**Kick-off: hand-launched fixed-wing survey drone**

A rental firm wants a survey aircraft that it can hand to crews it will never meet. They photograph farmland and reserves, rig in a hurry and land on rough, dusty grass. The firm's depot does the repairs. We plan 2,000 aircraft a year.

What they need:

- One person launches it by hand, with no catapult or runway.
- It carries the firm's compact camera looking straight down: 198 g, body 99 x 60 x 27 mm, lens 23 mm further out, Micro-USB trigger. Other payloads go up to 500 g.
- One hour in the air, at an average draw of 80 W. The depot's chargers and spares are for 11.1 V lithium packs.
- Take-off mass of 2.2 kg with the compact camera.
- Span no more than 2.1 m. Packed for the van, no piece is longer than 1.4 m. Crews rig it without tools.
- Controls that work up to 20 m/s, and a structure that takes a 4 g pull-out at full payload.
- It survives a 3 g landing on its underside, and 25 N upward on the tail when that touches first. Grit must not reach the lens.
- The depot can replace one damaged side of the wing, or a failed control actuator, without cutting bonded structure.

Factory cost should stay under 600 euros without the camera. Crews will break outer parts, so these must be cheap to make again.

We have the usual light-aircraft and model shop: laser and router, CNC mills and lathes, plastics and foam moulding, sheet cutting, wire forming and a composites bench. Regular suppliers cover circuit boards, castings, sheet metal, drives, radio gear and stock sections.

## Design

**What the brief means in numbers**

I expect about 2.5 kg with the compact camera and 2.8 kg with 500 g. At 4 g the heavier case gives 2.8 x 9.81 x 4 = 110 N of lift, or 55 N a side, acting about 400 mm out. A 3 g landing puts 82 N into the belly. A throw with a few running steps gives roughly 10 m/s, so the aircraft must fly at that speed.

**Decisions**

1. **Wing area from the throw.** A span of 1,880 mm with a chord of 250 mm at the root gives about 0.41 m². At 2.8 kg and a lift coefficient of 1.2 it stalls near 9.6 m/s. The same chords on a 1.5 m span would stall near 10.7 m/s, too fast for a throw.

2. **Propeller behind the wing.** The nose is only about 50 mm above the belly line, so a 229 mm propeller there would strike the ground at every landing. Behind the wing, on a hump, its tips pass about 18 mm over the boom. A 254 mm propeller would leave only about 6 mm. The tailplane sits on top of the fin, more than 190 mm above the boom and clear of the grass.

3. **Moulded foam, with carbon only where it bends.** Laid-up composite shells would be stronger, but hand lay-up at 2,000 a year doesn't fit 600 euros, and crews will break outer parts. Foam pressed in two-part moulds suits that number. The fuselage is two halves with 5 mm pod walls and 4 mm boom walls, joined on pegs and glue.

4. **A cored wing.** At 0.15 g/cm³ a solid wing would weigh about 1 kg. I core it from below to a 3.3 mm top skin with 4 mm ribs, and close it with a 2 mm foam sheet. A 5 mm web stands under each long seam of the spar cover, so the box is closed in torsion. Small notches let the bays breathe.

5. **A wing in two panels.** A one-piece wing breaks the 1.4 m limit. A 9.9 x 8 mm carbon joiner, 600 long, slides into 12 x 10 mm spars. The joiner takes the bending at the centre: 55 N x 400 mm / 54.6 mm³ = 403 MPa, before the wing's own weight relieves it. The spars are roll-wrapped, because the joiner tries to split their mouths and hoop plies resist that. From 470 mm out a 9.9 x 8.9 mm tube carries on.

6. **Rubber bands hold the wing.** Bolts would put point loads into foam and need a tool. Six bands over two 6 mm dowels let the wing shift in a bad landing. I estimate that they keep it seated to 160 N. Plywood protectors keep them from cutting the foam.

7. **Boom and tail.** A 12 x 10 mm carbon tube runs through the boom. With 25 N at the tail it sees 25 x 576 / 87.8 = 164 MPa at the rear of its foam bearing. A plywood former about 98 mm ahead of the bearing's middle takes the reaction, about 150 N. A 6 x 4 mm carbon spar carries the tail loads down the fin.

8. **Energy and balance.** Two 4,000 mAh packs hold 11.1 x 8 = 89 Wh against 80 Wh needed. Going from 198 to 500 g of payload adds 302 g about 175 mm ahead of the balance point, or 53,000 g mm. Sliding the 612 g of packs 80 mm aft returns 49,000, so no ballast is needed in the present foam.

9. **Propeller drive.** Direct drive needs no reducer. An 1,100 rpm/V motor gives 0.0087 N m an ampere: 0.24 N m at its rated 28 A and 0.30 at 35 A. On full packs the propeller draws about 31 A, or 0.27 N m. That is above the continuous rating, so full throttle is for launch and climb only. The speed controller is rated 50 A and hangs in the airflow. I expect about 15 N of thrust, which passes through the motor's own bearings, a metal cross and a 3 mm plywood firewall.

10. **Six control surfaces, one servo type.** I take the full dynamic pressure at 20 m/s (245 Pa) acting at half chord:

| Surface | Needed, N m |
|---|---|
| Each flap | 0.075 |
| Each aileron | 0.068 |
| Elevator | 0.059 |
| Rudder | 0.037 |

A 0.22 N m servo with a 12 mm arm and an 18 mm horn gives 0.10 N m continuously and 0.30 at peak. Stalled with its arm square to the rod, it puts 18 N into the pushrod, and up to 25 N at the ends of the rudder's travel, where the arm's lever shrinks to 9 mm. The longest rod, 80 mm of 1.4 mm spring wire, buckles at about 55 N as a straight strut. The surfaces' noses are bevelled 32°, which clears the flaps' 30°.

11. **Camera and belly.** The camera hangs under the avionics tray in a foam cradle, with two straps. A removable belly panel, 10.5 mm thick under its dish, takes the landing and bears on a ledge: 82 N over about 3,500 mm² is 0.02 MPa. A clear window, recessed 10 mm, keeps grit thrown up at landing off the lens. Cooling air from the nose inlet can still carry fine dust into the bay, so a soft foam collar closes off the space between lens and window. It sticks to the fixed ring round the lens and is squeezed from 22 to 20 mm. Its 40 mm bore leaves 1 mm all round the 38 mm barrel that moves inside it.

12. **Sensors away from trouble.** The compass sits 293 mm out in the right wing, away from the motor's leads. The pitot tube is in the left leading edge, clear of the nose.

**Cables and hoses**

- Each pack has its own fuse on the power board, and so does the motor branch.
- The autopilot and the servos have separate regulators.
- Wing leads run under the spar covers to one ten-pole plug a side. Tail leads run over the boom tube and up the fin.
- Two short hoses join the pitot tube to its sensor.

**Making**

- Pressed foam: fuselage halves, wing panels, control surfaces, tailplane, lids, lens plug and camera cradle. Hinge holes are drilled in jigs, except in the fin, where the two halves form them.
- Die-cut foam sheet: wing skins, spar covers, sensor covers and battery stop. One skin blank serves both wings, turned over.
- Laser-cut birch plywood: firewall, floor, tray, former, tail plates and edge protectors.
- Injection-moulded nylon: horns and backing plates.
- Bent stainless spring wire: pushrods. Moulded EPDM: tail bumper.
- Etched and assembled: power and trigger boards.
- Bought: carbon tubes, drive, servos, hinges, clevises, packs, radio gear, autopilot, window, lens collar, battery label and magnets.

**Assembly and service**

1. Glue the boom tube, firewall, tail seat, floor and fitted tray into the left half. Lay the tail leads and close with the right half.
2. Hang the rudder, fit the tail servos, and screw on the tailplane with its elevator.
3. Fit the controller and motor, then the camera with its collar.
4. Fit each wing's spars, leads and socket, then close it with skin and cover. Hang its surfaces and fit its servos.
5. Join the panels, plug in the wing and band it down. Close the belly and door.
6. Fit the propeller, then the packs and hatch.

Servos are held by hot glue that peels, and each plugs into an extension lead in its recess.

**Check against the brief**

The model that follows doesn't yet have the lighter foam and larger packs called for below, which holds up its release.

- Compact camera: met; the pocket is 99.2 x 60.2 mm, the lens ends 2 mm above the window, and the trigger lead has a Micro-USB plug. A larger payload needs another cradle.
- 500 g payload: to be tested for balance and launch.
- Hand launch: to be tested. Thrust is about 0.6 of the weight, and 0.5 at full payload. It falls as the packs drain, so crews launch on full packs. The propeller follows the thrower's hand, so the autopilot must keep the motor off until the aircraft has left it; that delay has to be set first.
- One hour at 80 W: missed once a reserve is kept. Only 9 Wh is left over. With the usual fifth of the charge in reserve, 71 Wh last 53 minutes, so the 11.1 V packs must grow to about 100 Wh, and the foam must save their added mass too.
- Take-off mass of 2.2 kg: missed, at an estimated 2.5 kg. This is the price of cheap, dense foam. The pressed parts must change to a lighter foam that saves at least 0.4 kg, which includes about 0.08 kg for the larger packs; its density has to be worked out, and skins and hinge seats tested in it, since it dents more easily. It also lightens the tail, and 500 g of payload already takes up the packs' whole travel, so the balance has to be worked out again.
- Span: met, 1,880 of 2,100 mm.
- Longest packed piece: met, 1,240 of 1,400 mm, the left wing with the joiner glued in.
- Rigging without tools: met; joiner, plugs, bands and magnetic lids go on by hand, and the propeller stays on when the wing comes off.
- Controls at 20 m/s: met by calculation; the worst surface, the flap, needs 0.075 of about 0.095 N m at full travel.
- 4 g pull-out, 3 g landing and 25 N on the tail: to be tested on complete airframes in the lighter foam.
- Lens kept from grit: to be tested. The window, with a plug over it on the ground, shuts the port, and the collar keeps out the fine dust that cooling air can carry into the bay. The test must also show that the collar seals and leaves the moving lens free. Other payloads will need their own collar.
- Replacing one wing panel or a servo: met. A new left panel needs its own joiner and pin.
- Cost: not costed. Parts, moulding and assembly have to be priced against the 600 euros before release. Pressed foam, stock tubes, shared skin blanks and one servo type serve it.
- Known weakness: the packs have no guard circuit, and only pulling their plugs isolates them fully. A guard that cut the power in flight would take the controls with it, so a label inside the hatch tells crews to pull both plugs after every landing, to charge the packs only outside the aircraft on a balance charger, and to scrap any that is swollen or has run flat. This stays open: the firm has to be asked whether a label is enough for its crews, or a cut-off that works only on the ground must be added.

design.py (build123d, millimetres) builds the pieces and their assembly, and ends with product, the parts list, where each made piece names the folder of its shop programs. Its other words: bodies: what moves as one, the first standing still; joins: how the copies of a body hold; joints: a tree, each at 0 in the pose drawn; holds_by: the pair that keeps a setting, or hand, or load; loose: taken away before the rest moves; loops: pins that close a linkage; cables: drawn only; order: each copy with the way it comes from, and how far; show: about six seconds of the product at work; in_place: wound, tied or threaded where it sits; yearly: how many are made in a year; spec: the ratings, loads, sizes and flows of such a product; turn: leaves its place by turning; drives: what moves each axis; tools: tool points with their payload; balances: it walks, flies, swims or balances. Part 1 of 3:

FILE: design.py
"""Hand-launched survey drone: a foam high-wing pusher with pod, boom and T-tail.

x runs toward the left wing tip, y aft from the root leading edge, z up from the belly.
"""
import functools
import math
from collections import namedtuple
from itertools import accumulate, pairwise

from build123d import *


SUB, KEEP = Mode.SUBTRACT, Mode.INTERSECT
UP = (Align.CENTER, Align.CENTER, Align.MIN)
DOWN = (Align.CENTER, Align.CENTER, Align.MAX)
FAR = 120  # a cut that clears the fuselage's width
SEAM = 0.3  # round hatches and skins
PLAY = 0.2  # in moulded pockets
EDGE = 3.2  # trailing edges: the thinnest wall that the foam fills
PLY = 3
SLOT_PLAY, SLOT_FLARE = 0.4, 1.5  # the plywood's slots: room over its thickness, and the lead-in

# ---- Wing. Rows: x, leading edge, trailing edge, thickness, rise
WING_Z = 190
WING_ROOT = (0, 0, 250, 25, 0)
WING_BREAK = (810, 8, 224, 21, 0)
WING_TIP = [WING_BREAK, (842, 33, 225, 17, 2), (875, 62, 227, 13.5, 8), (908, 92, 230, 10.5, 17), (940, 122, 234, 8, 29)]
NOSE_HEIGHT = 0.28  # of the thickness; the section is flat-bottomed
FOIL_ENTRY = [(0.056, 0), (0.026, 0.035), (0.007, 0.14), (0, NOSE_HEIGHT)]
FOIL_TOP = [(0.012, 0.5), (0.04, 0.66), (0.1, 0.83), (0.2, 0.96), (0.31, 1), (0.45, 0.96), (0.6, 0.83), (0.8, 0.53)]
SURFACE_CHORD, HINGE_Z = 46, 6
FLAP, FLAP_HORN, FLAP_HINGES = (110, 400), 177, (130, 250, 375)
AILERON, AILERON_HORN, AILERON_HINGES = (540, 804), 623, (565, 680, 785)
PROP_NOTCH = (226, 72, 98)  # y, straight to x, meets the trailing edge at x
HUMP_NOTCH = (33.5, 174, 20)  # half width, front, corner radius
# A blend leads the wing's top up to the hump; its rows are like the fuselage's
HUMP_BLEND = [(132, 3, 15, 21.5, 18), (148, 14, 11, 25, 17), (164, 22, 8, 28.5, 15), (184, 27, 6, 31, 13)]
TOP_SKIN, SKIN, SKIN_LAND = 3.3, 2, 3.5
SKIN_X, SKIN_FRONT, SKIN_BACK = (4, 803), 15, 5.5  # SKIN_FRONT behind the leading edge, SKIN_BACK ahead of the hinges
SKIN_CORNER, SKIN_TAB = (44, 164), (6, 22)  # SKIN_TAB: between flap and aileron, its distance from them and behind the hinges
WING_RIB, WING_RIBS = 4, (58, *FLAP_HINGES, 470, *AILERON_HINGES)
COVER_Y, COVER_END = (61.5, 101), AILERON_HINGES[0]
LUG_RUN_ON = 1  # the skin's notch for the flap servo's front lug runs on into the spar cover's slot
WEB = 5  # a shear web stands under each seam of the spar cover; skin and cover are both glued to it
BREATHER, BREATHER_X = 3, 10  # notches in the webs air the bays: their width and depth, and how far inboard of each rib
SPAR_D, SPAR_LENGTH, SPAR_Y, SPAR_Z = 12, 470, 70, 12.7
JOINER_D, JOINER_PLAY, JOINER_LENGTH = 10, 0.1, 600
OUTER_WALL, OUTER_LENGTH, OUTER_LAP = 0.5, 380, 50  # the outer spar is glued into the spar's end and reaches the tip rib
PIN_D, PIN_HOLE, PIN_LENGTH, PIN_DEPTH, PIN_Y, PIN_Z = 6, 6.1, 100, 52, 150, 10
LEAD_Y, FLAP_LEAD_Y, LEAD_WAY = 83, 92, 7  # the extension leads lie under the spar cover
WING_SOCKET, WING_SOCKET_AT, WING_SOCKET_Z, WING_PLUG = (8, 17), (16, 88), (-6, 9), (6, 8)  # the plug's nose and grip
SOCKET_BOSS, SOCKET_FLANGE = 26, (2, 1)
# A bay ahead of each spar: the left one holds the airspeed sensor, the right one the compass, far from the motor's leads and the magnets
SENSOR_BAY, SENSOR_AT, SENSOR_LEAD_X = (251, 22, 319, 58), (293, 45, 12), 311
SENSOR, COMPASS = (20, 17), (14, 14, 3)
PITOT_D, PITOT_AT, PITOT_Y, PITOT_HOLE, NIPPLE_PITCH = 4, (262, 7.5), (-75, 24, 30), 7, 3.2  # x, z; its tip, the holder's end, the nipples' ends
GUARD_X, GUARD, NOSE_GUARD_AT = 59, (44, 12, 1.5), 0.105  # edge protectors under the bands; the front one's place along the section
BAND_X, BAND_SLANT = (56, 62, 68), 1.5  # at the leading edge; they run inboard toward the narrower rear of the saddle
BAND = (5.6, 2)  # as stretched to twice their length, 20 N each: the wing stays seated to 160 N of lift
DOWEL_D, DOWEL_LENGTH, DOWELS = 6, 148, ((-14, 163), (210, 166))

# ---- Fuselage. Rows: y, half width, bottom, top, height of the widest line
POD = [(-332, 3, 46, 53, 49), (-329, 12, 35, 66, 49), (-320, 22, 24, 85, 51), (-302, 33, 14, 107, 54), (-272, 43, 7, 132, 59),
       (-220, 52, 2, 161, 68), (-150, 58, 0, 185, 78), (-70, 60, 0, 201, 85), (0, 59, 0, 207, 88), (80, 55, 4, 208, 88),
       (160, 48, 12, 206, 82), (200, 44, 17, 203, 75), (222, 41, 20, 184, 69), (234, 39, 22, 140, 65), (247, 38, 24, 104, 62),
       (274, 34, 28, 87, 59), (340, 27, 37, 85, 61), (450, 20, 50, 90, 70), (600, 16, 63, 99, 81), (740, 13, 75, 107, 91),
       (805, 9, 81, 106, 93), (834, 5.5, 85, 101, 93)]
SADDLE = [(-34, 8, 184, 194, 187), (-26, 30, 176, 200, 186), (-4, 47, 170, 204, 186), (40, 51, 168, 204, 186),
          (180, 50, 168, 204, 186), (212, 48, 172, 202, 186), (229, 42, 179, 198, 186)]
HUMP = [(176, 8, 180, 206, 196), (181, 19, 176, 224, 203), (192, 27, 174, 239, 209), (208, 31, 176, 246, 213),
        (226, 32, 180, 247, 215), (244, 32, 183, 248, 216)]
WING_SEAT = [(-0.4, 260), (-0.4, WING_Z + 4), (8, WING_Z), (300, WING_Z), (300, 260)]
WALL, BOOM_WALL, DECK = 5, 4, 6
REAR_WALL = [(224, 0), (224, 100), (206, 184), (260, 184), (260, 0)]
BOOM_ROOM, BOOM_RIBS = (230, 752), (330, 440, 550, 660, 715)
TUBE_BED = (264, 10, 82)  # the tube's rear bearing: its end, its half height, the top of the bay over it
TUBE_D, TUBE_LENGTH, TUBE_START, TUBE_SLOPE = 12, 660, (140, 48.5), 4
FORMER = [(39, 66), (38, 44), (31, 27), (17, 19)]  # half width, z: it anchors the tube's front end
BOOM_LEAD, BOOM_LEAD_Z = 8.5, 73  # the tail's leads lie this far over the tube's axis, and pass the rear wall at this height
RIB = 4
FRAMES = [(-288, 24, 22), (-200, 37, 0), (-130, 37, 0), (-17, 36, 20), (60, 35, 16), (142, 30, 24)]  # y, window's half width and sill
CLIP_Z, FEED_CLIP_Z, CLIP, CLIP_X = 90, 100, 3.4, 44.5  # slots in the frames that hold the long leads
PEG_D, PEG_BOSS = 6, 14
PEGS = [(-240, 11, 10), (20, 8, 10), (120, 16, 10), (-40, 196, 10), (190, 205, 10), (700, 152, 4), (749, 285, 4)]  # y, z, height
BAY = (27, 22, 152)  # opening under the wing: half width, from, to
HATCH = [(-306, 240), (-306, 84), (-128, 116), (-76, 168), (-62, 240)]
TONGUE = (8, -313, -297, 78, 84)  # half width, from, to, bottom, top
HATCH_LUG = (45.5, 50.7, -166, -156, 102)  # inner and outer x, from, to, bottom: it centres the hatch in the rim
STEP_Z, STEP_FRONT, STEP_BACK, STEP_HALF = 134, -276, -226, 24
BATTERY_LABEL, BATTERY_LABEL_Y = (40, 26, 0.3), -239  # on the flat underside of the hatch's step
SHELF = (-90, -6, 157, 165)  # carries the satellite receiver
HATCH_MAGNET_Y = -89
BELLY, BELLY_HALF = (-207, -22), 38
BELLY_WALL, LEDGE, LEDGE_Z = 10.5, 6, (18, 24)  # the panel takes the landing, and bears on a ledge all round
BELLY_TONGUE, BELLY_MAGNET_Y, BELLY_TAB_AT = (15, 6, 12), BELLY[1] - 9, (-44, 10.3)  # the tongue's half width, length and underside
LENS_Y, PORT_D, PORT_LIP, WINDOW = -115, 46, (40, 6.5, 10), (48, 1)  # the lip's bore, bottom and top; the window lies on it
PLUG_GRIP, PLUG_BEAD, NAIL_NOTCH = 0.3, (0.9, 2.4), 10  # the bead stands out so far and is so high
DOOR, DOOR_X, DOOR_LEDGE = (5, 78, 120, 144), 45, 15  # left side door
DOOR_MAGNETS = [(DOOR[0] + DOOR_LEDGE / 2, 108), (DOOR[2] - DOOR_LEDGE / 2, 108)]
MAGNET_D, MAGNET_H = 8, 3
PULL_TAB, DOOR_TAB_AT = (16, 7, 18, 0.5, 65), (52.6, 94)  # width, glued leg, free end, thickness, fold; x, z
BUTTON_D, BUTTON_AT = 8, (-55, -45, 130)  # safety button in the right wall
ESC_FOOT, ESC_LEAN, ESC = (238, 108), 13, (26, 52, 11)
OUTLET = (8, 210, 88, 262, 109)  # for the controller's leads and the cooling air
VENT = (7, -59, -53)  # behind the hatch, it airs the packs and the satellite receiver: half width, from, to
BUMPER_PIN = (3.4, 10)

# ---- Tail. Fin rows: z, leading edge, half thickness. Tailplane rows: x, leading edge, half thickness
TAIL_Z, TAIL_PAD = 305, 6
FIN = [(90, 590, 10), (101, 618, 10.5), (113, 652, 10.5), (131, 672, 10), (200, 703, 10), (268, 732, 9.8), (286, 737, 12.5), (301, 733, 15)]
FIN_ROOM, FIN_ROOM_HALF = [(702, 167), (775, 167), (783, 240), (787, 252), (739, 252)], 5
FIN_LEAD_Y = 759
FIN_SPAR_D, FIN_SPAR_LENGTH, FIN_SPAR_FOOT, FIN_SPAR_SWEEP = 6, 195, (779, 99.7), 5.5  # from the boom tube through the tail seat
RUDDER_FOOT, RUDDER_SWEEP, RUDDER_HEIGHT, RUDDER_CHORD, RUDDER_HALF = (800, 110), 8, 178, (46, 36), 5
RUDDER_HORN, RUDDER_HINGES = 40, (14, 90, 164)
TAILPLANE = [(0, 718, 5), (252, 763, 4)]
TAILPLANE_TIP = [TAILPLANE[1], (260, 767, 3.9), (265, 778, 3.8), (268, 800, 3.7)]
ELEVATOR_Y, ELEVATOR_CHORD, ELEVATOR_HALF = 832, 30, 3.5
ELEVATOR_HORN, ELEVATOR_HINGES = 26, (-225, -75, 75, 225)
TAIL_ROD_D, TAIL_ROD_LENGTH, TAIL_ROD_Y, TAIL_ROD_Z = 3, 440, 789, 2
TAIL_SCREWS, TAIL_SEAT, TAIL_SEAT_Z, TAIL_STRIP = (767, 807), (14, 56), 290, (12, 56, 2)
TAIL_SLEEVE = (6, 3.2, TAIL_Z + TAIL_PAD - TAIL_SEAT_Z - PLY)  # the screws tighten on these, not on foam

# ---- Linkages, in a frame with X along the hinge, Y aft and the horn toward -Z
HINGE_GAP, BEVEL = 0.5, 32
HINGE_D, HINGE_NOTCH, HINGE_DEPTH, HINGE_MOUTH = 2.5, (5, 3.5), 11, 3.5
HORN_R, HORN_SEAT, HORN_BASE, HORN_Y, HORN_PITCH, HORN_BLADE = 18, 3.5, (14, 10, 1.5), 9.5, 9, 2
HORN_ROOT, HORN_NECK, HORN_BOSS, HORN_SQUEEZE = 3.6, 3.6, (4.6, 4.2), 0.2  # the blade thickens toward its root
HORN_SCREW_HOLE, PILOT = 2.2, 1.6
ARM_R, ARM_T = 12, 1.5
WIRE, WIRE_BEND, JOG, WIRE_TAIL, WIRE_THREAD = 1.4, 1.5, 6, 5, (1.6, 12)
LONG_ROD, SHORT_ROD = 80, 70  # from the arm's hole to the horn's
CLEVIS_D, CLEVIS_FORK, CLEVIS_LENGTH, CLEVIS_WIDTH, CLEVIS_SLOT, CLEVIS_PIN = 4, 11, 22, 4.7, 2.3, 1.5
KEEPER = (-9.5, -6.5, 0.6)  # from, to, wall
ROD_END = CLEVIS_FORK + 3  # the rod ends this far from the clevis pin
# Micro servo 23 x 12 x 24, lug holes 28 apart; z along its shaft from the arm's plane
SERVO_W, SERVO_Y, SERVO_Z, SERVO_LUG, SERVO_LUG_Z = 12, (-17, 6), (-29.5, -5.5), 4.5, (-13, -11)
# Each servo plugs into an extension lead; the pair lies in a recess under the servo, and comes out with it
LEAD_SOCKET, LEAD_MOUTH, LEAD_PLUG_AT, LEAD_TURN, PLUG_ROOM = (3.8, 10, 17), 9, (-8.1, -8, -23), (-22, 10.5), (-25, 13, 5.3)

# ---- Propeller drive; z along the shaft from the firewall's rear face
MOTOR_AT, THRUST_LINE = (0, 232, 215), 3
FIREWALL_D, LIP_D, LIP = 56, 51, 4
CROSS_T, CROSS_HUB, CROSS_ARM, CROSS_PCD = 2, 33, 8, 42
MOTOR_D, MOTOR_LENGTH, SHAFT_D, SHAFT_OUT = 35, 36, 4, 16.5
MOTOR_HOLES = [(12.5, 0), (-12.5, 0), (0, 9.5), (0, -9.5)]  # outrunner base, M3 at 25 and 19
M3_CLEAR, TNUT_D, TNUT_FLANGE = 3.4, 4.2, (8, 1)
COLLET_Z, COLLET_CONE, COLLET_NECK, COLLET_LENGTH = 43.5, (9, 7, 10), 14, 35
COLLET_BORE, COLLET_DRILL, COLLET_SLIT, STUD_D, STUD_THREAD = 11.4, (3.8, 12), (0.6, 10.5), 6, 14
DRIVER_FROM, DRIVER_TO, DRIVER_D, DRIVER_SLEEVE, DRIVER_FLANGE, DRIVER_BORE = 2.5, 15.5, 17, 11.5, 3, 7.2
PROP_D, PROP_PITCH, PROP_HUB = 229, 152, (20, 9)
PROP_WASHER = 1.6
SPINNER_D, SPINNER_COLLAR, SPINNER_LENGTH, SPINNER_THREAD, SPINNER_DRILL, SPINNER_HOLE = 15, 8, 27, 11.5, 14.5, (3, 19.5)
SPINNER_TIP, SPINNER_ARC = 2, 32  # the flat at its tip; the radius of its flank

# ---- Equipment
FLOOR_Z, FLOOR = 38, [(29, -293), (34, -274), (44.5, -194)]  # half width, y
FLOOR_RAIL = (-270, 6, 4.5)  # a slotted rail on each wall takes the plugs' push and pull: its front end, its reach over the floor, its lips
TRAY_Z, TRAY = 66, [(36, -208), (36, 60), (30, 149)]
TRAY_TABS, TAB = (47.5, 50, 50, 47, 41), 12  # half widths at the frames that carry it
PILOT_CASE, PILOT_Y, DAMPER, DAMPER_PITCH = (50, 82, 16), 100, (14, 14, 4), (32, 62)
FLOOR_WINDOWS = [(-255, 36, 52), (-211, 58, 18)]  # y, width, length
TRAY_WINDOWS = [(-165, 32, 20), (-124, 52, 24), (-80, 44, 18), (-23, 32, 42), (PILOT_Y, 46, 46)]  # y, width, length
TRAY_TOP = TRAY_Z + PLY
# With the 198 g camera the packs lie against their stop; with the full 500 g they go aft by their travel. Both balance at 28 to 30% of the mean chord
PACK, PACK_Y, PACK_TRAVEL = (22, 146, 51), -126, 80
PACK_PAD_Y, PACK_STOP = (-186, -100, -52, 10), (44, 8, 10)
STRAP_T, PACK_STRAP, PACK_STRAP_Y, PACK_STRAP_SLIDE = 1, 16, (-170, -100), (-38, 4)  # the front strap moves to the long slots when the packs go aft
CAMERA, CAMERA_Y, CRADLE_WALL, CRADLE_ROOF, CRADLE_H = (60, 99, 27), LENS_Y + 12, 5, 3, 22
CAMERA_STRAP, CAMERA_STRAP_Y = 12, (-145.5, -68)  # one on each side of the lens
CAMERA_PLUG, CAMERA_SOCKET = (14, 8, 7), (7, 6, 3)  # Micro-USB, angled
LENS_COLLAR = (47, 40, 20)  # as squeezed between the window and the fixed ring round the lens; the barrel moves inside it
BOARD, BOARD_Y, BOARD_HOLES, STANDOFF = (60, 58, 1.6), -254, (50, 48), 8  # a finger fits on both broad sides of the packs' plugs
XT60_AT, XT60_PITCH, XT60_HOLE = [(-11, -22), (11, -22), (0, 22)], 7.2, 4.5  # on the power board: two packs, speed controller
PILOT_SOCKET, REGULATOR_SOCKET = (-21, 12), (21, 14)  # on the power board
TRIGGER, TRIGGER_SOCKETS = (20, 28, 1.6), ((0, 9), (0, -9))  # from the autopilot, to the camera
BOARD_RADIUS, TRIGGER_RADIUS = 3, 2
RAIL_Y, RAIL_PITCH, RAIL_COUNT, RAIL_DEPTH = 33, 2.54, 11, 6  # servo header, three pins a channel at 2.54
PORTS = [*((x, y) for y in (-33, -21, -9) for x in (-14, 14)), (-17, 12)]
PAD = (16, 18, 2)
MODEM_AT, GPS_Y = (-6.5, PACK_Y + PACK[1] / 2 + PACK_TRAVEL + 16), -46  # the modem lies crosswise, clear of the packs' travel
REGULATOR_AT, RECEIVER_AT, TRIGGER_AT = (-51, 23, 105), (-45, 102, 116), (-48, 23, 131)  # flats on the right wall, across from the side door

SWEEP = math.degrees(math.atan((WING_ROOT[2] - WING_BREAK[2]) / WING_BREAK[0]))
WING = Pos(0, 0, WING_Z)
MOTOR = Pos(*MOTOR_AT) * Rot(THRUST_LINE - 90, 0, 0)
TUBE = Pos(0, *TUBE_START) * Rot(TUBE_SLOPE - 90, 0, 0)
FIN_SPAR = Pos(0, *FIN_SPAR_FOOT) * Rot(-FIN_SPAR_SWEEP, 0, 0)
ESC_SEAT = Pos(0, *ESC_FOOT) * Rot(ESC_LEAN, 0, 0) * Rot(-90, 0, 180)
RUDDER_AXIS = Pos(0, *RUDDER_FOOT) * Rot(-RUDDER_SWEEP, 0, 0) * Rot(0, -90, 0)
CROSS_HOLES = [(CROSS_PCD / 2 * math.cos(math.radians(a)), CROSS_PCD / 2 * math.sin(math.radians(a))) for a in range(45, 360, 90)]
TAIL_MID = sum(TAIL_SCREWS) / 2
FIN_TOP = TAIL_Z - TAIL_PAD
DOOR_TAB = Pos(DOOR_TAB_AT[0], DOOR[2] - SEAM, DOOR_TAB_AT[1])
BELLY_TAB = Plane((BELLY_HALF - SEAM, *BELLY_TAB_AT), x_dir=(0, 0, -1), z_dir=(0, -1, 0)).location
CAMERA_PORT = Pos(0, CAMERA[1] / 2, CAMERA_PLUG[2] / 2 - CAMERA[2])
FORMER_Y = FRAMES[-1][0] + RIB / 2
OUTER_D, OUTER_X = JOINER_D - JOINER_PLAY, SPAR_LENGTH - OUTER_LAP


# ---------------------------------------------------------------- sketch and loft helpers
def span(u0, v0, u1, v1, radius=0, mode=Mode.ADD):
    """A rectangle from corner to corner in the open sketch."""
    with Locations(((u0 + u1) / 2, (v0 + v1) / 2)):
        if radius:
            RectangleRounded(abs(u1 - u0), abs(v1 - v0), radius, mode=mode)
        else:
            Rectangle(abs(u1 - u0), abs(v1 - v0), mode=mode)


def outline(points, mode=Mode.ADD):
    """A polygon in the open sketch, whichever way its points run."""
    area = sum(a[0] * b[1] - b[0] * a[1] for a, b in zip(points, [*points[1:], points[0]]))
    Polygon(*(points if area > 0 else points[::-1]), align=None, mode=mode)


def both_sides(half):
    return [*half, *((-x, y) for x, y in reversed(half))]


def brick(x0, x1, y0, y1, z0, z1, mode=Mode.ADD):
    with Locations((x0, y0, z0)):
        Box(x1 - x0, y1 - y0, z1 - z0, align=Align.MIN, mode=mode)


def barrel(d, z0, z1, mode=Mode.ADD):
    with Locations((0, 0, z0)):
        Cylinder(d / 2, z1 - z0, align=UP, mode=mode)


def turned(profile):
    """A solid about z from (radius, z) points."""
    face = Face(Wire.make_polygon([(r, 0, z) for r, z in profile]))
    return Solid.revolve(face, 360, Axis.Z)


def even(rows, count):
    """Rows at gentle steps, on curves that pass through the given ones and never overshoot them."""
    steps = [math.hypot(b[0] - a[0], max(abs(v - u) for u, v in zip(a[1:], b[1:]))) ** 0.7 for a, b in zip(rows, rows[1:])]
    rates = [[(v - u) / h for u, v in zip(a, b)] for a, b, h in zip(rows, rows[1:], steps)]
    slopes = [rates[0], *([2 * p * q / (p + q) if p * q > 0 else 0 for p, q in zip(a, b)] for a, b in zip(rates, rates[1:])), rates[-1]]
    out = []
    for i in range(count):
        s, k = i * sum(steps) / (count - 1), 0
        while k < len(steps) - 1 and s > steps[k]:
            s, k = s - steps[k], k + 1
        t, h = s / steps[k], steps[k]
        out.append(tuple((1 + 2 * t) * (1 - t) ** 2 * a + t * (1 - t) ** 2 * h * p + t * t * (3 - 2 * t) * b + t * t * (t - 1) * h * q
                         for a, b, p, q in zip(rows[k], rows[k + 1], slopes[k], slopes[k + 1])))
    return out


def oval(y, half, z0, z1, mid, full):
    """A fuselage section; full is 2 for an ellipse and more for a squarer one."""
    points = []
    for k in range(16):
        c, s = -math.cos(k * math.pi / 8), math.sin(k * math.pi / 8)
        r = (abs(c) ** full + abs(s) ** full) ** (-1 / full)
        points.append(Vector(half * r * c, y, mid + r * s * (z1 - mid if s > 0 else mid - z0)))
    return Wire([Edge.make_spline(points, periodic=True, parameters=list(range(17)))])


def hull(rows, full=2.6):
    return Solid.make_loft([oval(*row, full) for row in rows])


def inset(rows, wall, y0, y1, steepest=1.6):
    """The rows between y0 and y1, a wall further in."""
    out = []
    for a, row, b in zip(rows, rows[1:], rows[2:]):
        if y0 <= row[0] <= y1:
            half, low, high = (wall * min(math.hypot(1, (b[i] - a[i]) / (b[0] - a[0])), steepest) for i in (1, 2, 3))
            out.append((row[0], row[1] - half, row[2] + low, row[3] - high, row[4]))
    return out


def wing_row(x):
    return tuple(a + (b - a) * x / WING_BREAK[0] for a, b in zip(WING_ROOT, WING_BREAK))


def hinge_y(x):
    return wing_row(x)[2] - SURFACE_CHORD


def foil_curve(x, lead, trail, thick, rise):
    shape = [*FOIL_ENTRY, *FOIL_TOP, (1, EDGE / thick)]
    run = [0, *accumulate(math.hypot(b[0] - a[0], (b[1] - a[1]) / 10) for a, b in pairwise([*FOIL_ENTRY, *FOIL_TOP, (1, 0.12)]))]
    return Edge.make_spline([Vector(x, lead + f * (trail - lead), rise + h * thick) for f, h in shape], parameters=run)


def foil(*row):
    curve, corner = foil_curve(*row), Vector(row[0], row[2], row[4])
    return Wire([curve, Edge.make_line(curve @ 1, corner), Edge.make_line(corner, curve @ 0)])


def wing_top(x, y):
    """Height of the wing's upper face."""
    curve, low, high = foil_curve(*wing_row(x)), 0.12, 1
    for _ in range(24):
        middle = (low + high) / 2
        low, high = (middle, high) if (curve @ middle).Y < y else (low, middle)
    return (curve @ low).Z


def tail_foil(plane, lead, end, half, half_end, parted=False):
    """A symmetric section from its nose to the hinge; parted, its two sides meet at the nose."""
    side = [(0.03, 0.5 * half), (0.12, 0.84 * half), (0.35, half), (0.65, 0.75 * half + 0.25 * half_end), (1, half_end)]
    points = [*((f, -h) for f, h in reversed(side)), (0, 0), *side]
    curve = Edge.make_spline([plane.from_local_coords((lead + f * (end - lead), h)) for f, h in points])
    sides = [curve.trim(0, 0.5), curve.trim(0.5, 1)] if parted else [curve]
    return Wire([*sides, Edge.make_line(curve @ 1, curve @ 0)])


def wedge(chord, half):
    """A tail control surface's section, with its bevelled nose."""
    shoulder = HINGE_GAP + half * math.tan(math.radians(BEVEL))
    return [(HINGE_GAP, 0), (shoulder, -half), (chord, -EDGE / 2), (chord, EDGE / 2), (shoulder, half)]


# ---------------------------------------------------------------- the six linkages
# frame: on the hinge at the horn. hand: the way along X that the servo's shaft points. drop: the shaft's Z.
# arm: degrees from -Z toward +Y. turn: -1 where the case lies behind the shaft. hinges: their X.
Link = namedtuple("Link", "name piece frame hand rod drop arm turn hinges travel")


def wing_link(name, piece, side, horn, hinges, rod, arm, travel):
    frame = WING * Pos(side * horn, hinge_y(horn), HINGE_Z) * Rot(0, 0, -side * SWEEP)
    return Link(name, piece, frame, side, rod, 0, arm, 1, [side * (x - horn) for x in hinges], travel)


LINKS = [
    wing_link("left aileron", "Left aileron", 1, AILERON_HORN, AILERON_HINGES, LONG_ROD, 0, (-20, 20)),
    wing_link("right aileron", "Right aileron", -1, AILERON_HORN, AILERON_HINGES, LONG_ROD, 0, (-20, 20)),
    wing_link("left flap", "Left flap", 1, FLAP_HORN, FLAP_HINGES, SHORT_ROD, 20, (0, 30)),
    wing_link("right flap", "Right flap", -1, FLAP_HORN, FLAP_HINGES, SHORT_ROD, 20, (0, 30)),
    Link("elevator", "Elevator", Pos(ELEVATOR_HORN, ELEVATOR_Y, TAIL_Z), 1, SHORT_ROD, -35, 180, -1, [x - ELEVATOR_HORN for x in ELEVATOR_HINGES], (-20, 20)),
    Link("rudder", "Rudder", RUDDER_AXIS * Pos(RUDDER_HORN, 0, 0), 1, SHORT_ROD, -4.5, 0, 1, [x - RUDDER_HORN for x in RUDDER_HINGES], (-25, 25)),
]
AILERON_LINK, FLAP_LINK, ELEVATOR_LINK, RUDDER_LINK = LINKS[0], LINKS[2], LINKS[4], LINKS[5]
HINGES = [(link, link.frame * Pos(x, 0, 0)) for link in LINKS for x in link.hinges]
Places = namedtuple("Places", "servo arm rod clevis")


def places(link):
    """Where a linkage's servo, arm, rod and clevis lie."""
    way = Vector(0, math.sin(math.radians(link.arm)), -math.cos(math.radians(link.arm)))
    out = Vector(link.hand, 0, 0)
    climb = -HORN_R - (link.drop + ARM_R * way.Z)
    along = Vector(0, math.sqrt(link.rod ** 2 - climb ** 2), climb) / link.rod
    pin = Vector(0, 0, -HORN_R)
    eye = pin - along * link.rod - out * (JOG / 2)
    shaft = eye - way * ARM_R
    planes = [Plane(shaft, x_dir=(0, 0, -link.turn * link.hand), z_dir=out), Plane(shaft, x_dir=way, z_dir=out),
              Plane(eye, x_dir=along, z_dir=along.cross(out)), Plane(pin, x_dir=along, z_dir=along.cross(out))]
    return Places(*(link.frame * plane.location for plane in planes))


def by_servo(link, x, y, z):
    """A place in a servo's frame; x points out of its pocket in both wings."""
    return places(link).servo * Pos(link.hand * x, y, z)


def servo_window(lug, run_on=0):
    """A servo lying on its side, with room for its arm: (y, z) in the servo's frame."""
    (y0, y1), z0, (l0, l1), top = SERVO_Y, SERVO_Z[0] - PLAY, SERVO_LUG_Z, SERVO_Z[1] + PLAY
    y0, y1, l0, l1 = y0 - PLAY, y1 + PLAY, l0 - 0.6, l1 + 0.6
    return [(y0, z0), (y1, z0), (y1, l0), (y1 + lug, l0), (y1 + lug, l1), (y1, l1), (y1, top), (13, top), (13, 5),
            (-13, 5), (-13, top), (y0, top), (y0, l1), (y0 - lug - run_on, l1), (y0 - lug - run_on, l0), (y0, l0)]


@functools.cache
def servo_pocket():
    """Opens toward the servo's +x."""
    with BuildPart() as pocket:
        with BuildSketch(Plane.YZ.offset(-SERVO_W / 2)):
            outline(servo_window(SERVO_LUG + PLAY))
        extrude(amount=2 * SERVO_W)
    return pocket.part


def plug_room(top, low=SERVO_Z[0] - PLAY):
    """The recess of a servo's plug and the bends of its leads, in the servo's frame."""
    x, _, z = LEAD_PLUG_AT
    with BuildPart() as room:
        brick(x - LEAD_SOCKET[0] / 2, top, PLUG_ROOM[0], PLUG_ROOM[1], low, z + PLUG_ROOM[2])
    return room.part


def hinge_cuts(way, holes=True):
    """The knuckle's notch and the leaf's hole, ahead of (-1) or behind (1) the hinge line."""
    width, depth = HINGE_NOTCH
    with BuildPart() as cuts:
        Box(width, 2 * depth, 40)
        if holes:
            Cylinder(HINGE_D / 2, depth + HINGE_DEPTH, rotation=(-90 * way, 0, 0), align=UP)
            with Locations((0, way * depth, 0)):  # lead-in
                Cone(HINGE_MOUTH / 2, HINGE_D / 2, (HINGE_MOUTH - HINGE_D) / 2, rotation=(-90 * way, 0, 0), align=UP)
    return cuts.part


# ---------------------------------------------------------------- wing
@functools.cache
def wing_panel():
    return Solid.make_loft([foil(*wing_row(WING_BREAK[0] * k / 8)) for k in range(9)])


def skin_outline(margin):
    """The rebate of the lower skin, a margin smaller."""
    x0, x1 = SKIN_X[0] + margin, SKIN_X[1] - margin
    xc, yc = SKIN_CORNER[0] + margin, SKIN_CORNER[1] - margin
    xa, xf = AILERON[0] - SKIN_TAB[0] - margin, FLAP[1] + SKIN_TAB[0] + margin
    front, back, tab = SKIN_FRONT + margin, -SKIN_BACK - margin, SKIN_TAB[1] - margin
    rear = [(x, hinge_y(x) + y) for x, y in ((x1, back), (xa, back), (xa, tab), (xf, tab), (xf, back), (xc, back))]
    return [(x0, wing_row(x0)[1] + front), (x1, wing_row(x1)[1] + front), *rear, (xc, yc), (x0, yc)]


def sensor_bay(margin, mode=Mode.ADD):
    """Its window in the skin, a margin smaller, in the open sketch."""
    x0, y0, x1, y1 = SENSOR_BAY
    span(x0 + margin, y0 + margin, x1 - margin, y1 - margin, 4 - margin, mode)


def guard_places(side):
    """The edge protectors lie sunk in the wing: on its nose, and over and under its trailing edge."""
    back, (_, width, thick) = PROP_NOTCH[0], GUARD
    z0, z1 = wing_top(GUARD_X, back - width), wing_top(GUARD_X, back)
    curve = foil_curve(*wing_row(GUARD_X))
    point, tangent = curve @ NOSE_GUARD_AT, curve % NOSE_GUARD_AT
    return [Pos(side * GUARD_X, point.Y, point.Z) * Rot(math.degrees(math.atan2(tangent.Z, tangent.Y)), 0, 0) * Pos(0, 0, -2 * thick / 3),
            Pos(side * GUARD_X, back - width / 2, (z0 + z1) / 2 - 2 * thick / 3) * Rot(math.degrees(math.atan2(z1 - z0, width)), 0, 0),
            Pos(side * GUARD_X, back - width / 2, thick) * Rot(0, 180, 0)]


@functools.cache
def wing_room():
    """The cored bays, round the ribs, webs, spar bed and bosses."""
    front, rear = (y - WEB / 2 for y in COVER_Y)
    with BuildPart() as room:
        add(wing_panel().moved(Pos(0, 0, -TOP_SKIN)))
        with BuildSketch():
            outline(skin_outline(SKIN_LAND))
            sensor_bay(-WEB / 2, SUB)
            for x in WING_RIBS:
                span(x - WING_RIB / 2, 0, x + WING_RIB / 2, WING_ROOT[2], mode=SUB)
            for x in FLAP_HINGES + AILERON_HINGES:
                span(x - 5, hinge_y(x) - 19, x + 5, hinge_y(x), mode=SUB)
            span(0, PIN_Y - 7, WING_RIBS[0], PIN_Y + 12, mode=SUB)
            span(0, front, COVER_END, SPAR_Y, mode=SUB)
            span(0, SPAR_Y - OUTER_D / 2 - TOP_SKIN, SKIN_X[1], SPAR_Y, mode=SUB)
            span(0, rear, COVER_END, rear + WEB, mode=SUB)
            span(0, SPAR_Y, SOCKET_BOSS, rear, mode=SUB)
            sensor_bay(WEB / 2)
        extrude(amount=WING_ROOT[3], mode=KEEP)
        for d, start, end in ((SPAR_D, 0, SPAR_LENGTH), (OUTER_D, SPAR_LENGTH, SKIN_X[1])):
            brick(start, end, SPAR_Y - 1, SPAR_Y + d / 2 + 1.5, SPAR_Z + d / 2 - 1, WING_ROOT[3], SUB)
        with Locations(Pos(*SENSOR_AT) * Pos(0, 1, -1)):
            Box(SENSOR[0] + 7, SENSOR[1] + 9, WING_ROOT[3], align=UP, mode=SUB)
        for link in (AILERON_LINK, FLAP_LINK):
            with Locations(WING.inverse() * places(link).servo):
                brick(-30, SERVO_W, PLUG_ROOM[0], PLUG_ROOM[1] + 3.5, SERVO_Z[0] - 4, 8.5, SUB)
    return room.part


def lead_corner(link):
    """Where a wing servo's extension lead turns inboard."""
    x, _, z = by_servo(link, LEAD_PLUG_AT[0], LEAD_TURN[0], LEAD_PLUG_AT[2]).position
    return Vector(x, FLAP_LEAD_Y if link.rod == SHORT_ROD else LEAD_Y, z - WING_Z)


@functools.cache
def plain_wing(drilled):
    """What the two wings share, on the left side."""
    with BuildPart() as wing:
        add(wing_panel())
        add(Solid.make_loft([foil(*row) for row in WING_TIP]))
        add(hull(HUMP_BLEND, 2).split(Plane.YZ))
        # Cut-outs for the propeller, the motor hump and the control surfaces
        back, straight, runout = PROP_NOTCH
        half, front, radius = HUMP_NOTCH
        with BuildSketch(Plane.XY.offset(-1)):
            with BuildLine():
                Polyline((runout, wing_row(runout)[2] + 3), (runout, 270), (-1, 270), (-1, back), (straight, back))
                TangentArc((straight, back), (runout, wing_row(runout)[2] + 3), tangent=(1, 0))
            make_face()
            span(-half, front, half, 270, radius)
            for link, (x0, x1), horn in ((AILERON_LINK, AILERON, AILERON_HORN), (FLAP_LINK, FLAP, FLAP_HORN)):
                with Locations(Pos(horn, hinge_y(horn)) * Rot(0, 0, -SWEEP)):
                    span(x0 - horn, -HINGE_GAP, x1 - horn, 2 * SURFACE_CHORD)
        extrude(amount=40, mode=SUB)
        # Bays, and the rebate of the skin that closes them
        add(wing_room(), mode=SUB)
        with BuildSketch():
            outline(skin_outline(0))
        extrude(amount=SKIN, mode=SUB)
        # The bays breathe through the spar's groove, which is open at the root
        with Locations(*((x - BREATHER_X, 0, 0) for x in WING_RIBS)):
            brick(-BREATHER / 2, BREATHER / 2, COVER_Y[0] - WEB, COVER_Y[1] + WEB, 0, SKIN + BREATHER, SUB)
        # Grooves of the spar and the outer spar
        for d, end in ((SPAR_D, SPAR_LENGTH), (OUTER_D, OUTER_X + OUTER_LENGTH)):
            with BuildSketch(Plane.YZ):
                with Locations((SPAR_Y, SPAR_Z - SPAR_D)):
                    SlotCenterToCenter(2 * SPAR_D, d + 0.1, rotation=90)
            extrude(amount=end, mode=SUB)
        # Servo pockets, the recesses of their plugs and the ways of their leads
        half, low = LEAD_WAY / 2, SKIN + LEAD_WAY
        for link, rib in ((AILERON_LINK, COVER_END), (FLAP_LINK, FLAP_HINGES[0])):
            servo, (x, y, z) = WING.inverse() * places(link).servo, lead_corner(link)
            add(servo_pocket().moved(servo), mode=SUB)
            add(plug_room(SERVO_W).moved(servo), mode=SUB)
            brick(rib - WING_RIB, x + PLUG_ROOM[2], LEAD_Y - half, y + half, 0, z + 2, SUB)
            brick(x - LEAD_WAY, x + PLUG_ROOM[2], y, y + 1.5 * LEAD_WAY, 0, z + 2, SUB)
            brick(WING_SOCKET_AT[0], rib - 2 * WING_RIB, LEAD_Y - half, y + half, 0, low, SUB)
            for x in link.hinges:
                add(hinge_cuts(-1, drilled).moved(WING.inverse() * link.frame * Pos(x, 0, 0)), mode=SUB)
        brick(SENSOR_LEAD_X - half, SENSOR_LEAD_X + half, SENSOR_BAY[3] - WEB, SPAR_Y, 0, SPAR_Z - SPAR_D / 2, SUB)
        # The socket bottoms in a solid boss
        with Locations(WING_SOCKET_AT):
            Box(WING_SOCKET[0] + PLAY, WING_SOCKET[1] + PLAY, WING_SOCKET_Z[1], align=UP, mode=SUB)
            Box(WING_SOCKET[0] + 2 * SOCKET_FLANGE[0] + PLAY, WING_SOCKET[1] + PLAY, SKIN + SOCKET_FLANGE[1], align=UP, mode=SUB)
        # Flat seats of the edge protectors
        for place, ahead in zip(guard_places(1), (GUARD[1], PLAY, PLAY)):
            with Locations(place):
                brick(-GUARD[0] / 2 - PLAY, GUARD[0] / 2 + PLAY, -GUARD[1] / 2 - ahead, GUARD[1], 0, 5, SUB)
        if drilled:
            with BuildSketch(Plane.YZ):
                with Locations((PIN_Y, PIN_Z)):
                    Circle(PIN_HOLE / 2)
            extrude(amount=PIN_DEPTH, mode=SUB)
    return wing.part


def sensor_recess(size):
    """Squares a sensor to the wing; its lead leaves by a groove."""
    with Locations(SENSOR_AT):
        Box(size[0] + PLAY, size[1] + PLAY, 2, align=DOWN, mode=SUB)
        brick(0, SENSOR[0], -LEAD_WAY, 0, -2, 0, SUB)


def make_left_wing(drilled=True):
    with BuildPart() as wing:
        add(plain_wing(drilled))
        sensor_recess(SENSOR)
        if drilled:
            with Locations(Pos(PITOT_AT[0], 0, PITOT_AT[1]) * Rot(-90, 0, 0)):
                barrel(PITOT_HOLE, 0, PITOT_Y[2], SUB)
    return wing.part


def make_right_wing(drilled=True):
    with BuildPart() as wing:
        add(plain_wing(drilled))
        sensor_recess(COMPASS)
    return mirror(wing.part, Plane.YZ)


def make_wing_skin():
    """One blank serves both wings, turned over."""
    with BuildPart() as skin:
        with BuildSketch():
            outline(skin_outline(SEAM))
            span(0, COVER_Y[0], COVER_END, COVER_Y[1], mode=SUB)
            sensor_bay(0, SUB)
            for link, run_on in ((AILERON_LINK, 0), (FLAP_LINK, LUG_RUN_ON)):
                servo = places(link).servo
                outline([tuple((servo * Pos(0, y, z)).position)[:2] for y, z in servo_window(SERVO_LUG + 2, run_on)], SUB)
        extrude(amount=SKIN)
    return skin.part


def make_spar_cover():
    with BuildPart() as cover:
        with BuildSketch():
            span(SKIN_X[0] + SEAM, COVER_Y[0] + SEAM, COVER_END - SEAM, COVER_Y[1] - SEAM)
            with Locations(WING_SOCKET_AT):
                Rectangle(WING_SOCKET[0] + PLAY, WING_SOCKET[1] + PLAY, mode=SUB)
        extrude(amount=SKIN)
    return cover.part


def make_sensor_cover():
    """Lies on the lands of its bay."""
    with BuildPart() as cover:
        with BuildSketch():
            sensor_bay(SEAM)
        extrude(amount=SKIN)
    return cover.part


def make_edge_protector():
    with BuildPart() as guard:
        with BuildSketch():
            SlotOverall(*GUARD[:2])
        extrude(amount=GUARD[2])
    return guard.part


# ---------------------------------------------------------------- control surfaces, each in its linkage's frame
def finish_surface(link, drilled):
    """Flat seats for the horn and its backing plate, holes for the plate's bosses, and the hinges' notches."""
    width, length, half = HORN_BASE[0] + 2, HORN_BASE[1] + 1, HORN_SEAT + HORN_SQUEEZE
    with Locations((0, HORN_Y, 0)):
        Box(width, length, 2 * half)
        with Locations((0, 0, half + 5), (0, 0, -half - 5)):
            Box(width, length, 10, mode=SUB)
        with GridLocations(HORN_PITCH, 0, 2, 1):
            Cylinder(HORN_BOSS[0] / 2, 20, mode=SUB)
    for x in link.hinges:
        add(hinge_cuts(1, drilled).moved(Pos(x, 0, 0)), mode=SUB)


def wing_surface(link, ends, horn, drilled):
    lean = 12 * math.tan(math.radians(BEVEL))
    with BuildPart() as surface:
        add(wing_panel().moved(link.frame.inverse() * WING))
        with BuildSketch(Plane.YZ.offset(ends[0] - horn + 1)):
            outline([(HINGE_GAP, 0), (HINGE_GAP + lean, -12), (60, -12), (60, 12), (HINGE_GAP + lean, 12)])
        extrude(amount=ends[1] - ends[0] - 2, mode=KEEP)
        finish_surface(link, drilled)
    return surface.part


def make_left_aileron(drilled=True):
    return wing_surface(AILERON_LINK, AILERON, AILERON_HORN, drilled)


def make_right_aileron(drilled=True):
    return mirror(make_left_aileron(drilled), Plane.YZ)


def make_left_flap(drilled=True):
    return wing_surface(FLAP_LINK, FLAP, FLAP_HORN, drilled)


def make_right_flap(drilled=True):
    return mirror(make_left_flap(drilled), Plane.YZ)


def make_elevator(drilled=True):
    half = TAILPLANE_TIP[-1][0]
    with BuildPart() as elevator:
        with BuildSketch(Plane.YZ.offset(-ELEVATOR_HORN)):
            outline(wedge(ELEVATOR_CHORD, ELEVATOR_HALF))
        extrude(amount=half + 1, both=True)
        with BuildSketch():
            span(-half - ELEVATOR_HORN, -40, half - ELEVATOR_HORN, ELEVATOR_CHORD + 0.2, 12)
        extrude(amount=10, both=True, mode=KEEP)
        finish_surface(ELEVATOR_LINK, drilled)
    return elevator.part


def make_rudder(drilled=True):
    with BuildPart() as rudder:
        for x, chord in zip((0, RUDDER_HEIGHT), RUDDER_CHORD):
            with BuildSketch(Plane.YZ.offset(x - RUDDER_HORN)):
                outline(wedge(chord, RUDDER_HALF))
        loft()
        finish_surface(RUDDER_LINK, drilled)
    return rudder.part


def make_tailplane(drilled=True):
    """Its origin lies on the hinge line."""
    def sections(rows, side):
        return [tail_foil(Plane.YZ.offset(side * x), lead - ELEVATOR_Y, -HINGE_GAP, half, ELEVATOR_HALF, True) for x, lead, half in rows]

    with BuildPart() as tail:
        for side in (1, -1):
            add(Solid.make_loft(sections(TAILPLANE, side)))
            add(Solid.make_loft(sections(TAILPLANE_TIP, side)))
        # Flat pads for the fin and the clamp strip
        with BuildSketch():
            with Locations((0, TAIL_MID - ELEVATOR_Y)):
                SlotOverall(TAIL_STRIP[1] + 18, 22, rotation=90)
        extrude(amount=TAIL_PAD, both=True)
        with Locations((0, TAIL_MID - ELEVATOR_Y, TAIL_PAD + 1), (0, TAIL_MID - ELEVATOR_Y, -TAIL_PAD - 1)):
            Box(40, 160, 2, mode=SUB)
        with Locations(*((0, y - ELEVATOR_Y) for y in TAIL_SCREWS)):
            Cylinder(TAIL_SLEEVE[0] / 2 + 0.05, 20, mode=SUB)
        # Groove of the carbon rod, on top
        with BuildSketch(Plane.YZ):
            with Locations((TAIL_ROD_Y - ELEVATOR_Y, TAIL_ROD_Z + 5)):
                SlotCenterToCenter(10, TAIL_ROD_D + 0.1, rotation=90)
        extrude(amount=TAIL_ROD_LENGTH / 2 + 1, both=True, mode=SUB)
        for x in ELEVATOR_HINGES:
            add(hinge_cuts(-1, drilled).moved(Pos(x, 0, 0)), mode=SUB)
    return tail.part


# ---------------------------------------------------------------- fuselage
POD_ROWS = even(POD, 64)


@functools.cache
def pod_skin():
    return hull(POD_ROWS)


@functools.cache
def pod_inside(wall=WALL):
    return hull(inset(POD_ROWS, wall, POD[2][0], REAR_WALL[0][0] + 8))


def hatch_profile(margin=0):
    with BuildSketch(Plane.YZ) as profile:
        outline(HATCH)
        fillet([v for v in profile.vertices() if HATCH[1][1] < v.Y < HATCH[0][1]], 60)
        if margin:
            offset(amount=-margin, kind=Kind.INTERSECTION)
    return profile.sketch


def belly_profile(margin=0):
    with BuildSketch(Plane.XY.offset(-5)) as profile:
        span(margin - BELLY_HALF, BELLY[0] + margin, BELLY_HALF - margin, BELLY[1] - margin, 4)
    return profile.sketch


def door_profile(margin=0):
    with BuildSketch(Plane.YZ.offset(DOOR_X)) as profile:
        span(DOOR[0] + margin, DOOR[1] + margin, DOOR[2] - margin, DOOR[3] - margin, 6)
    return profile.sketch


@functools.cache
def fuselage_skin():
    """The left half of pod, boom, wing saddle, motor hump and fin."""
    def rudder_y(z):
        return RUDDER_FOOT[0] + (z - RUDDER_FOOT[1]) * math.tan(math.radians(RUDDER_SWEEP))

    with BuildPart() as skin:
        add(pod_skin())
        add(hull(even(SADDLE, 18), 2.8))
        with BuildSketch(Plane.YZ):
            outline(WING_SEAT)
        extrude(amount=FAR, both=True, mode=SUB)
        add(hull(even(HUMP, 12), 2.1))
        with Locations(MOTOR):
            barrel(FIREWALL_D + 16, LIP, 30, SUB)
        add(Solid.make_loft([tail_foil(Plane((0, 0, z), x_dir=(0, 1, 0), z_dir=(0, 0, 1)), lead, rudder_y(z) + 2, half, RUDDER_HALF + half - FIN[0][2])
                             for z, lead, half in even(FIN, 18)]))
        with Locations(RUDDER_AXIS):
            brick(-1, 2 * RUDDER_HEIGHT, -HINGE_GAP, 80, -30, 30, SUB)
        brick(-30, 30, FIN[-1][1] - 20, ELEVATOR_Y + 20, FIN_TOP, FIN_TOP + 20, SUB)
        split(bisect_by=Plane.YZ)
    return skin.part


def floor_outline(margin, mode=Mode.ADD):
    """The nose floor, a margin wider on each side, in the open sketch."""
    outline(both_sides([(x + margin, y) for x, y in FLOOR]), mode)


@functools.cache
def pod_room():
    """The equipment bay, round its frames, rails, shelves and bosses."""
    front, reach, lip = FLOOR_RAIL
    with BuildPart() as room:
        add(pod_inside())
        with BuildSketch(Plane.YZ):
            outline(REAR_WALL)
            span(SHELF[1], WING_Z - DECK, REAR_WALL[3][0], 260)
            span(SHELF[0], SHELF[2], SHELF[1], SHELF[3])
            span(POD[0][0], TONGUE[3] - 2, HATCH[0][0], 140)
            span(BELLY[0] - 8, -5, BELLY[1] + 7, LEDGE_Z[1])
            with Locations(*(peg[:2] for peg in PEGS), *DOWELS):
                Circle(PEG_BOSS / 2)
        extrude(amount=FAR, both=True, mode=SUB)
        for y, half, sill in FRAMES:
            with BuildSketch(Plane.XZ.offset(-y)):
                span(-FAR, -10, FAR, 260)
                span(-half, sill - 30 * (not sill), half, 250, 14, SUB)
            extrude(amount=RIB / 2, both=True, mode=SUB)
        with BuildSketch(Plane.XY.offset(FLOOR_Z - lip)):
            span(-FAR, front, FAR, FRAMES[1][0])
            floor_outline(-reach, SUB)
        extrude(amount=PLY + SLOT_PLAY + 2 * lip, mode=SUB)
    return room.part


@functools.cache
def boom_room():
    """Bays between the ribs that hold the boom tube, and over and under its rear bearing."""
    end, half, top = TUBE_BED
    with BuildPart() as room:
        add(hull(inset(POD_ROWS, BOOM_WALL, BOOM_ROOM[0] - 8, BOOM_ROOM[1] + 30)))
        with BuildSketch(Plane.YZ):
            for y in BOOM_RIBS:
                span(y - RIB / 2, 0, y + RIB / 2, 150)
            span(BOOM_ROOM[1], 0, POD[-1][0], 150)
            span(0, 0, BOOM_ROOM[0], 260)
            span(0, top, end + 20, 260)
            span(0, tube_z(end) - half - 1, end, tube_z(end) + half - 1)
            span(end - RIB, 0, end, 150)
        extrude(amount=FAR, both=True, mode=SUB)
    return room.part


def tube_z(y):
    return TUBE_START[1] + (y - TUBE_START[0]) * math.tan(math.radians(TUBE_SLOPE))


def slot_mouth(half, length):
    """The lead-in of a plywood slot that opens at that half width; the plywood lies on z = 0."""
    top, root = PLY + SLOT_PLAY, half + 2 * SLOT_FLARE
    with BuildPart() as mouth:
        with BuildSketch(Plane.XZ):
            outline(both_sides([(half, -SLOT_FLARE), (root, 0), (root, top), (half, top + SLOT_FLARE)]))
        extrude(amount=length / 2, both=True)
    return mouth.part


def tray_outline(margin):
    """The tray with its tabs, in the open sketch."""
    outline(both_sides([(x + margin, y) for x, y in TRAY]))
    for half, (y, _, _) in zip(TRAY_TABS, FRAMES[1:]):
        span(-half - margin, y - TAB / 2, half + margin, y + TAB / 2)

@functools.cache
def shell_notches():
    """What both shells have cut in from the centre plane."""
    slot, (tongue_half, tongue, tongue_z) = PLY + SLOT_PLAY, BELLY_TONGUE
    with BuildPart() as notches:
        with BuildSketch(Plane.XY.offset(WING_Z - DECK - 1)):
            span(-BAY[0], BAY[1], BAY[0], BAY[2], 6)
        extrude(amount=DECK + 3)
        # The belly panel's rebate, the opening inside its ledge, and the slots of the two tongues
        extrude(belly_profile(), amount=LEDGE_Z[0] + 5)
        with BuildSketch():
            span(LEDGE - BELLY_HALF, BELLY[0] + LEDGE, BELLY_HALF - LEDGE, BELLY_MAGNET_Y - 8, 4)
        extrude(amount=LEDGE_Z[1] + 1)
        with Locations((0, BELLY_MAGNET_Y, LEDGE_Z[0])):
            barrel(MAGNET_D + 0.1, -1, MAGNET_H)
        brick(-tongue_half - SEAM, tongue_half + SEAM, BELLY[0] - tongue - 3, BELLY[0] + 1, tongue_z, LEDGE_Z[0])
        brick(-TONGUE[0] - SEAM, TONGUE[0] + SEAM, TONGUE[1] - 2, HATCH[0][0] + 1, TONGUE[3] - 4, TONGUE[4])
        with Locations(MOTOR):
            barrel(FIREWALL_D + PLAY, -slot, 0)
            barrel(LIP_D, -12, LIP + 1)
            barrel(LIP_D - 10, -30, 0)
        with Locations(TUBE):
            barrel(TUBE_D + 0.1, 0, TUBE_LENGTH)
        with Locations(ESC_SEAT):
            brick(-ESC[0] / 2 - PLAY, ESC[0] / 2 + PLAY, -1, ESC[1] + PLAY, 0, 20)
        brick(-OUTLET[0], OUTLET[0], OUTLET[1], OUTLET[3], OUTLET[2], OUTLET[4])
        brick(-VENT[0], VENT[0], VENT[1], VENT[2], WING_Z, WING_Z + 20)
        with Locations(Pos(0, POD[-1][0], POD[-1][4]) * Rot(90, 0, 0)):
            barrel(BUMPER_PIN[0] + 0.1, -1, BUMPER_PIN[1] + 0.5)
        for z, frames in ((CLIP_Z, FRAMES[1:5]), (FEED_CLIP_Z, FRAMES[2:4])):
            for y, _, _ in frames:
                brick(-CLIP_X, CLIP_X, y - RIB, y + RIB, z - CLIP / 2, z + CLIP / 2)
        # Slots of the plywood parts, with their lead-ins
        with BuildSketch(Plane.XY.offset(FLOOR_Z)):
            outline(both_sides([(x + PLAY, y + math.copysign(PLAY, y - BOARD_Y)) for x, y in FLOOR]))
        extrude(amount=slot)
        with BuildSketch(Plane.XY.offset(TRAY_Z)):
            tray_outline(PLAY)
        extrude(amount=slot)
        with Locations((0, TAIL_MID, TAIL_SEAT_Z)):
            Box(TAIL_SEAT[0] + PLAY, TAIL_SEAT[1] + PLAY, slot, align=UP)
        for z, flare in ((-SLOT_FLARE, 0), (0, 2 * SLOT_FLARE), (slot, 2 * SLOT_FLARE), (slot + SLOT_FLARE, 0)):
            with BuildSketch(Plane.XY.offset(FLOOR_Z + z)):
                floor_outline(flare - FLOOR_RAIL[1] - PLAY)
        loft(ruled=True)
        for y, half, _ in FRAMES[1:]:
            add(slot_mouth(half - 0.2, 2 * RIB).moved(Pos(0, y, TRAY_Z)))
        add(slot_mouth(0.2, TAIL_SEAT[1] + PLAY).moved(Pos(0, TAIL_MID, TAIL_SEAT_Z)))
        add(slot_mouth(0.2, FIREWALL_D - 0.4).moved(MOTOR * Pos(0, 0, -slot)))
        with Locations(*((0, y, TAIL_SEAT_Z) for y in TAIL_SCREWS)):
            barrel(TNUT_FLANGE[0] + 1, -4, 0)
            barrel(TAIL_SLEEVE[0] + PLAY, 0, 20)
        # In the fin: a bay, the spar's groove, the recesses of the servos' plugs, the hinges' seats
        with BuildSketch(Plane.YZ):
            outline(FIN_ROOM)
        extrude(amount=FIN_ROOM_HALF, both=True)
        with Locations(FIN_SPAR):
            barrel(FIN_SPAR_D + 0.1, -2, FIN_SPAR_LENGTH + PLAY)
        add(plug_room(1).moved(places(RUDDER_LINK).servo))
        add(plug_room(3, LEAD_PLUG_AT[2] - PLUG_ROOM[2]).moved(places(ELEVATOR_LINK).servo))
        for x in RUDDER_HINGES:
            add(hinge_cuts(-1).moved(RUDDER_AXIS * Pos(x, 0, 0)))
        # The way of the tail's leads: down the fin, along the top of the tube and through the rear wall
        half, high = LEAD_WAY / 2, TAIL_Z + ELEVATOR_LINK.drop
        with BuildSketch(Plane.YZ):
            ends = (BOOM_RIBS[0] - RIB, FIN_LEAD_Y + half)
            outline([*((y, tube_z(y) + 4) for y in ends), *((y, tube_z(y) + BOOM_LEAD + 3) for y in reversed(ends))])
            span(FIN_LEAD_Y - half - 2, tube_z(FIN_LEAD_Y) + 5, FIN_LEAD_Y + half, FIN_ROOM[0][1] + 1)
            span(FIN_ROOM[3][0] - LEAD_WAY, FIN_ROOM[3][1] - 2, FIN_ROOM[3][0], high - LEAD_WAY)
            span(REAR_WALL[0][0] - 1, BOOM_LEAD_Z - half, TUBE_BED[0] + 1, BOOM_LEAD_Z + half)
        extrude(amount=half - 1, both=True)
        with Locations(places(RUDDER_LINK).servo):
            brick(LEAD_PLUG_AT[0] - 1, 0.1, PLUG_ROOM[0], PLUG_ROOM[0] + 9, -58, SERVO_Z[0])
    return notches.part


@functools.cache
def tail_servo_pockets():
    with BuildPart() as pockets:
        add(servo_pocket().moved(places(RUDDER_LINK).servo))
        with Locations(places(ELEVATOR_LINK).servo):
            brick(-SERVO_W / 2 - PLAY, SERVO_W / 2 + PLAY, SERVO_Y[0] - PLAY, SERVO_Y[1] + PLAY, SERVO_Z[0], 0)
            brick(-SERVO_W / 2 - PLAY, SERVO_W / 2 + PLAY, SERVO_Y[0] - SERVO_LUG - PLAY, SERVO_Y[1] + SERVO_LUG + PLAY, SERVO_LUG_Z[0], 0)
    return pockets.part


@functools.cache
def hatch_opening():
    """Open to the side, but for the ledge of the hatch's magnet."""
    with BuildPart() as opening:
        extrude(hatch_profile(), amount=FAR, both=True)
        brick(-11, 11, HATCH_MAGNET_Y - 10, SHELF[1], SHELF[2], SHELF[3], SUB)
    return opening.part


@functools.cache
def plain_shell():
    """What the two shells share, on the left side."""
    with BuildPart() as shell:
        add(fuselage_skin())
        add(pod_room(), mode=SUB)
        add(boom_room(), mode=SUB)
        add(hatch_opening(), mode=SUB)
        brick(0, 11, HATCH_MAGNET_Y - 10, SHELF[0] + 20, SHELF[2], SHELF[3])
        add(shell_notches(), mode=SUB)
        with Locations((0, HATCH_MAGNET_Y, SHELF[3])):
            barrel(MAGNET_D + 0.1, -MAGNET_H, 1, SUB)
        with BuildSketch(Plane.YZ):
            with Locations(*DOWELS):
                Circle(DOWEL_D / 2 + 0.05)
        extrude(amount=FAR, both=True, mode=SUB)
    return shell.part


@functools.cache
def door_frame():
    with BuildPart() as frame:
        with BuildSketch(Plane.YZ.offset(DOOR_X - 6.5)):
            span(DOOR[0] - 4, DOOR[1] - 4, DOOR[2] + 4, DOOR[3] + 4, 8)
        extrude(amount=FAR)
        add(pod_inside(WALL / 2), mode=KEEP)
    return frame.part


@functools.cache
def make_left_shell():
    with BuildPart() as shell:
        add(plain_shell())
        # Side door: a recess, and a ledge with two magnets
        add(door_frame())
        extrude(door_profile(), amount=FAR, mode=SUB)
        with BuildSketch(Plane.YZ):
            span(DOOR[0] + DOOR_LEDGE, DOOR[1] + 3.5, DOOR[2] - DOOR_LEDGE, DOOR[3] - 3.5, 4)
        extrude(amount=FAR, mode=SUB)
        with BuildSketch(Plane.YZ.offset(DOOR_X)):
            with Locations(*DOOR_MAGNETS):
                Circle(MAGNET_D / 2 + 0.05)
        extrude(amount=-MAGNET_H, mode=SUB)
        add(tail_servo_pockets(), mode=SUB)
        for y, z, height in PEGS:
            with Locations(Pos(0, y, z) * Rot(0, -90, 0)):
                Cone(PEG_D / 2, PEG_D / 2 - height / 8, height, align=UP)
    return shell.part


@functools.cache
def make_right_shell():
    with BuildPart() as shell:
        add(plain_shell().mirror(Plane.YZ))
        add(tail_servo_pockets(), mode=SUB)
        for y, z, height in PEGS:
            with Locations(Pos(0, y, z) * Rot(0, -90, 0)):
                Cone(PEG_D / 2 + 0.1, PEG_D / 2 + 0.1 - height / 8, height + 0.5, align=UP, mode=SUB)
        for x, y, z in (REGULATOR_AT, RECEIVER_AT, TRIGGER_AT):
            brick(x - 4, x, y - PAD[1] / 2 - 1, y + PAD[1] / 2 + 1, z - PAD[0] / 2 - 1, z + PAD[0] / 2 + 1)
        with Locations(Pos(*BUTTON_AT) * Rot(0, -90, 0)):
            barrel(BUTTON_D + 0.1, -15, 0, SUB)
            barrel(BUTTON_D + 4, 0, 10, SUB)
    return shell.part


def step_profile(drop):
    with BuildSketch(Plane.YZ) as profile:
        outline([(HATCH[0][0], STEP_Z - drop), (STEP_BACK + drop / 2, STEP_Z - drop), (STEP_BACK + 60 + drop / 2, STEP_Z + 80 - drop), (HATCH[0][0], STEP_Z + 80 - drop)])
    return profile.sketch
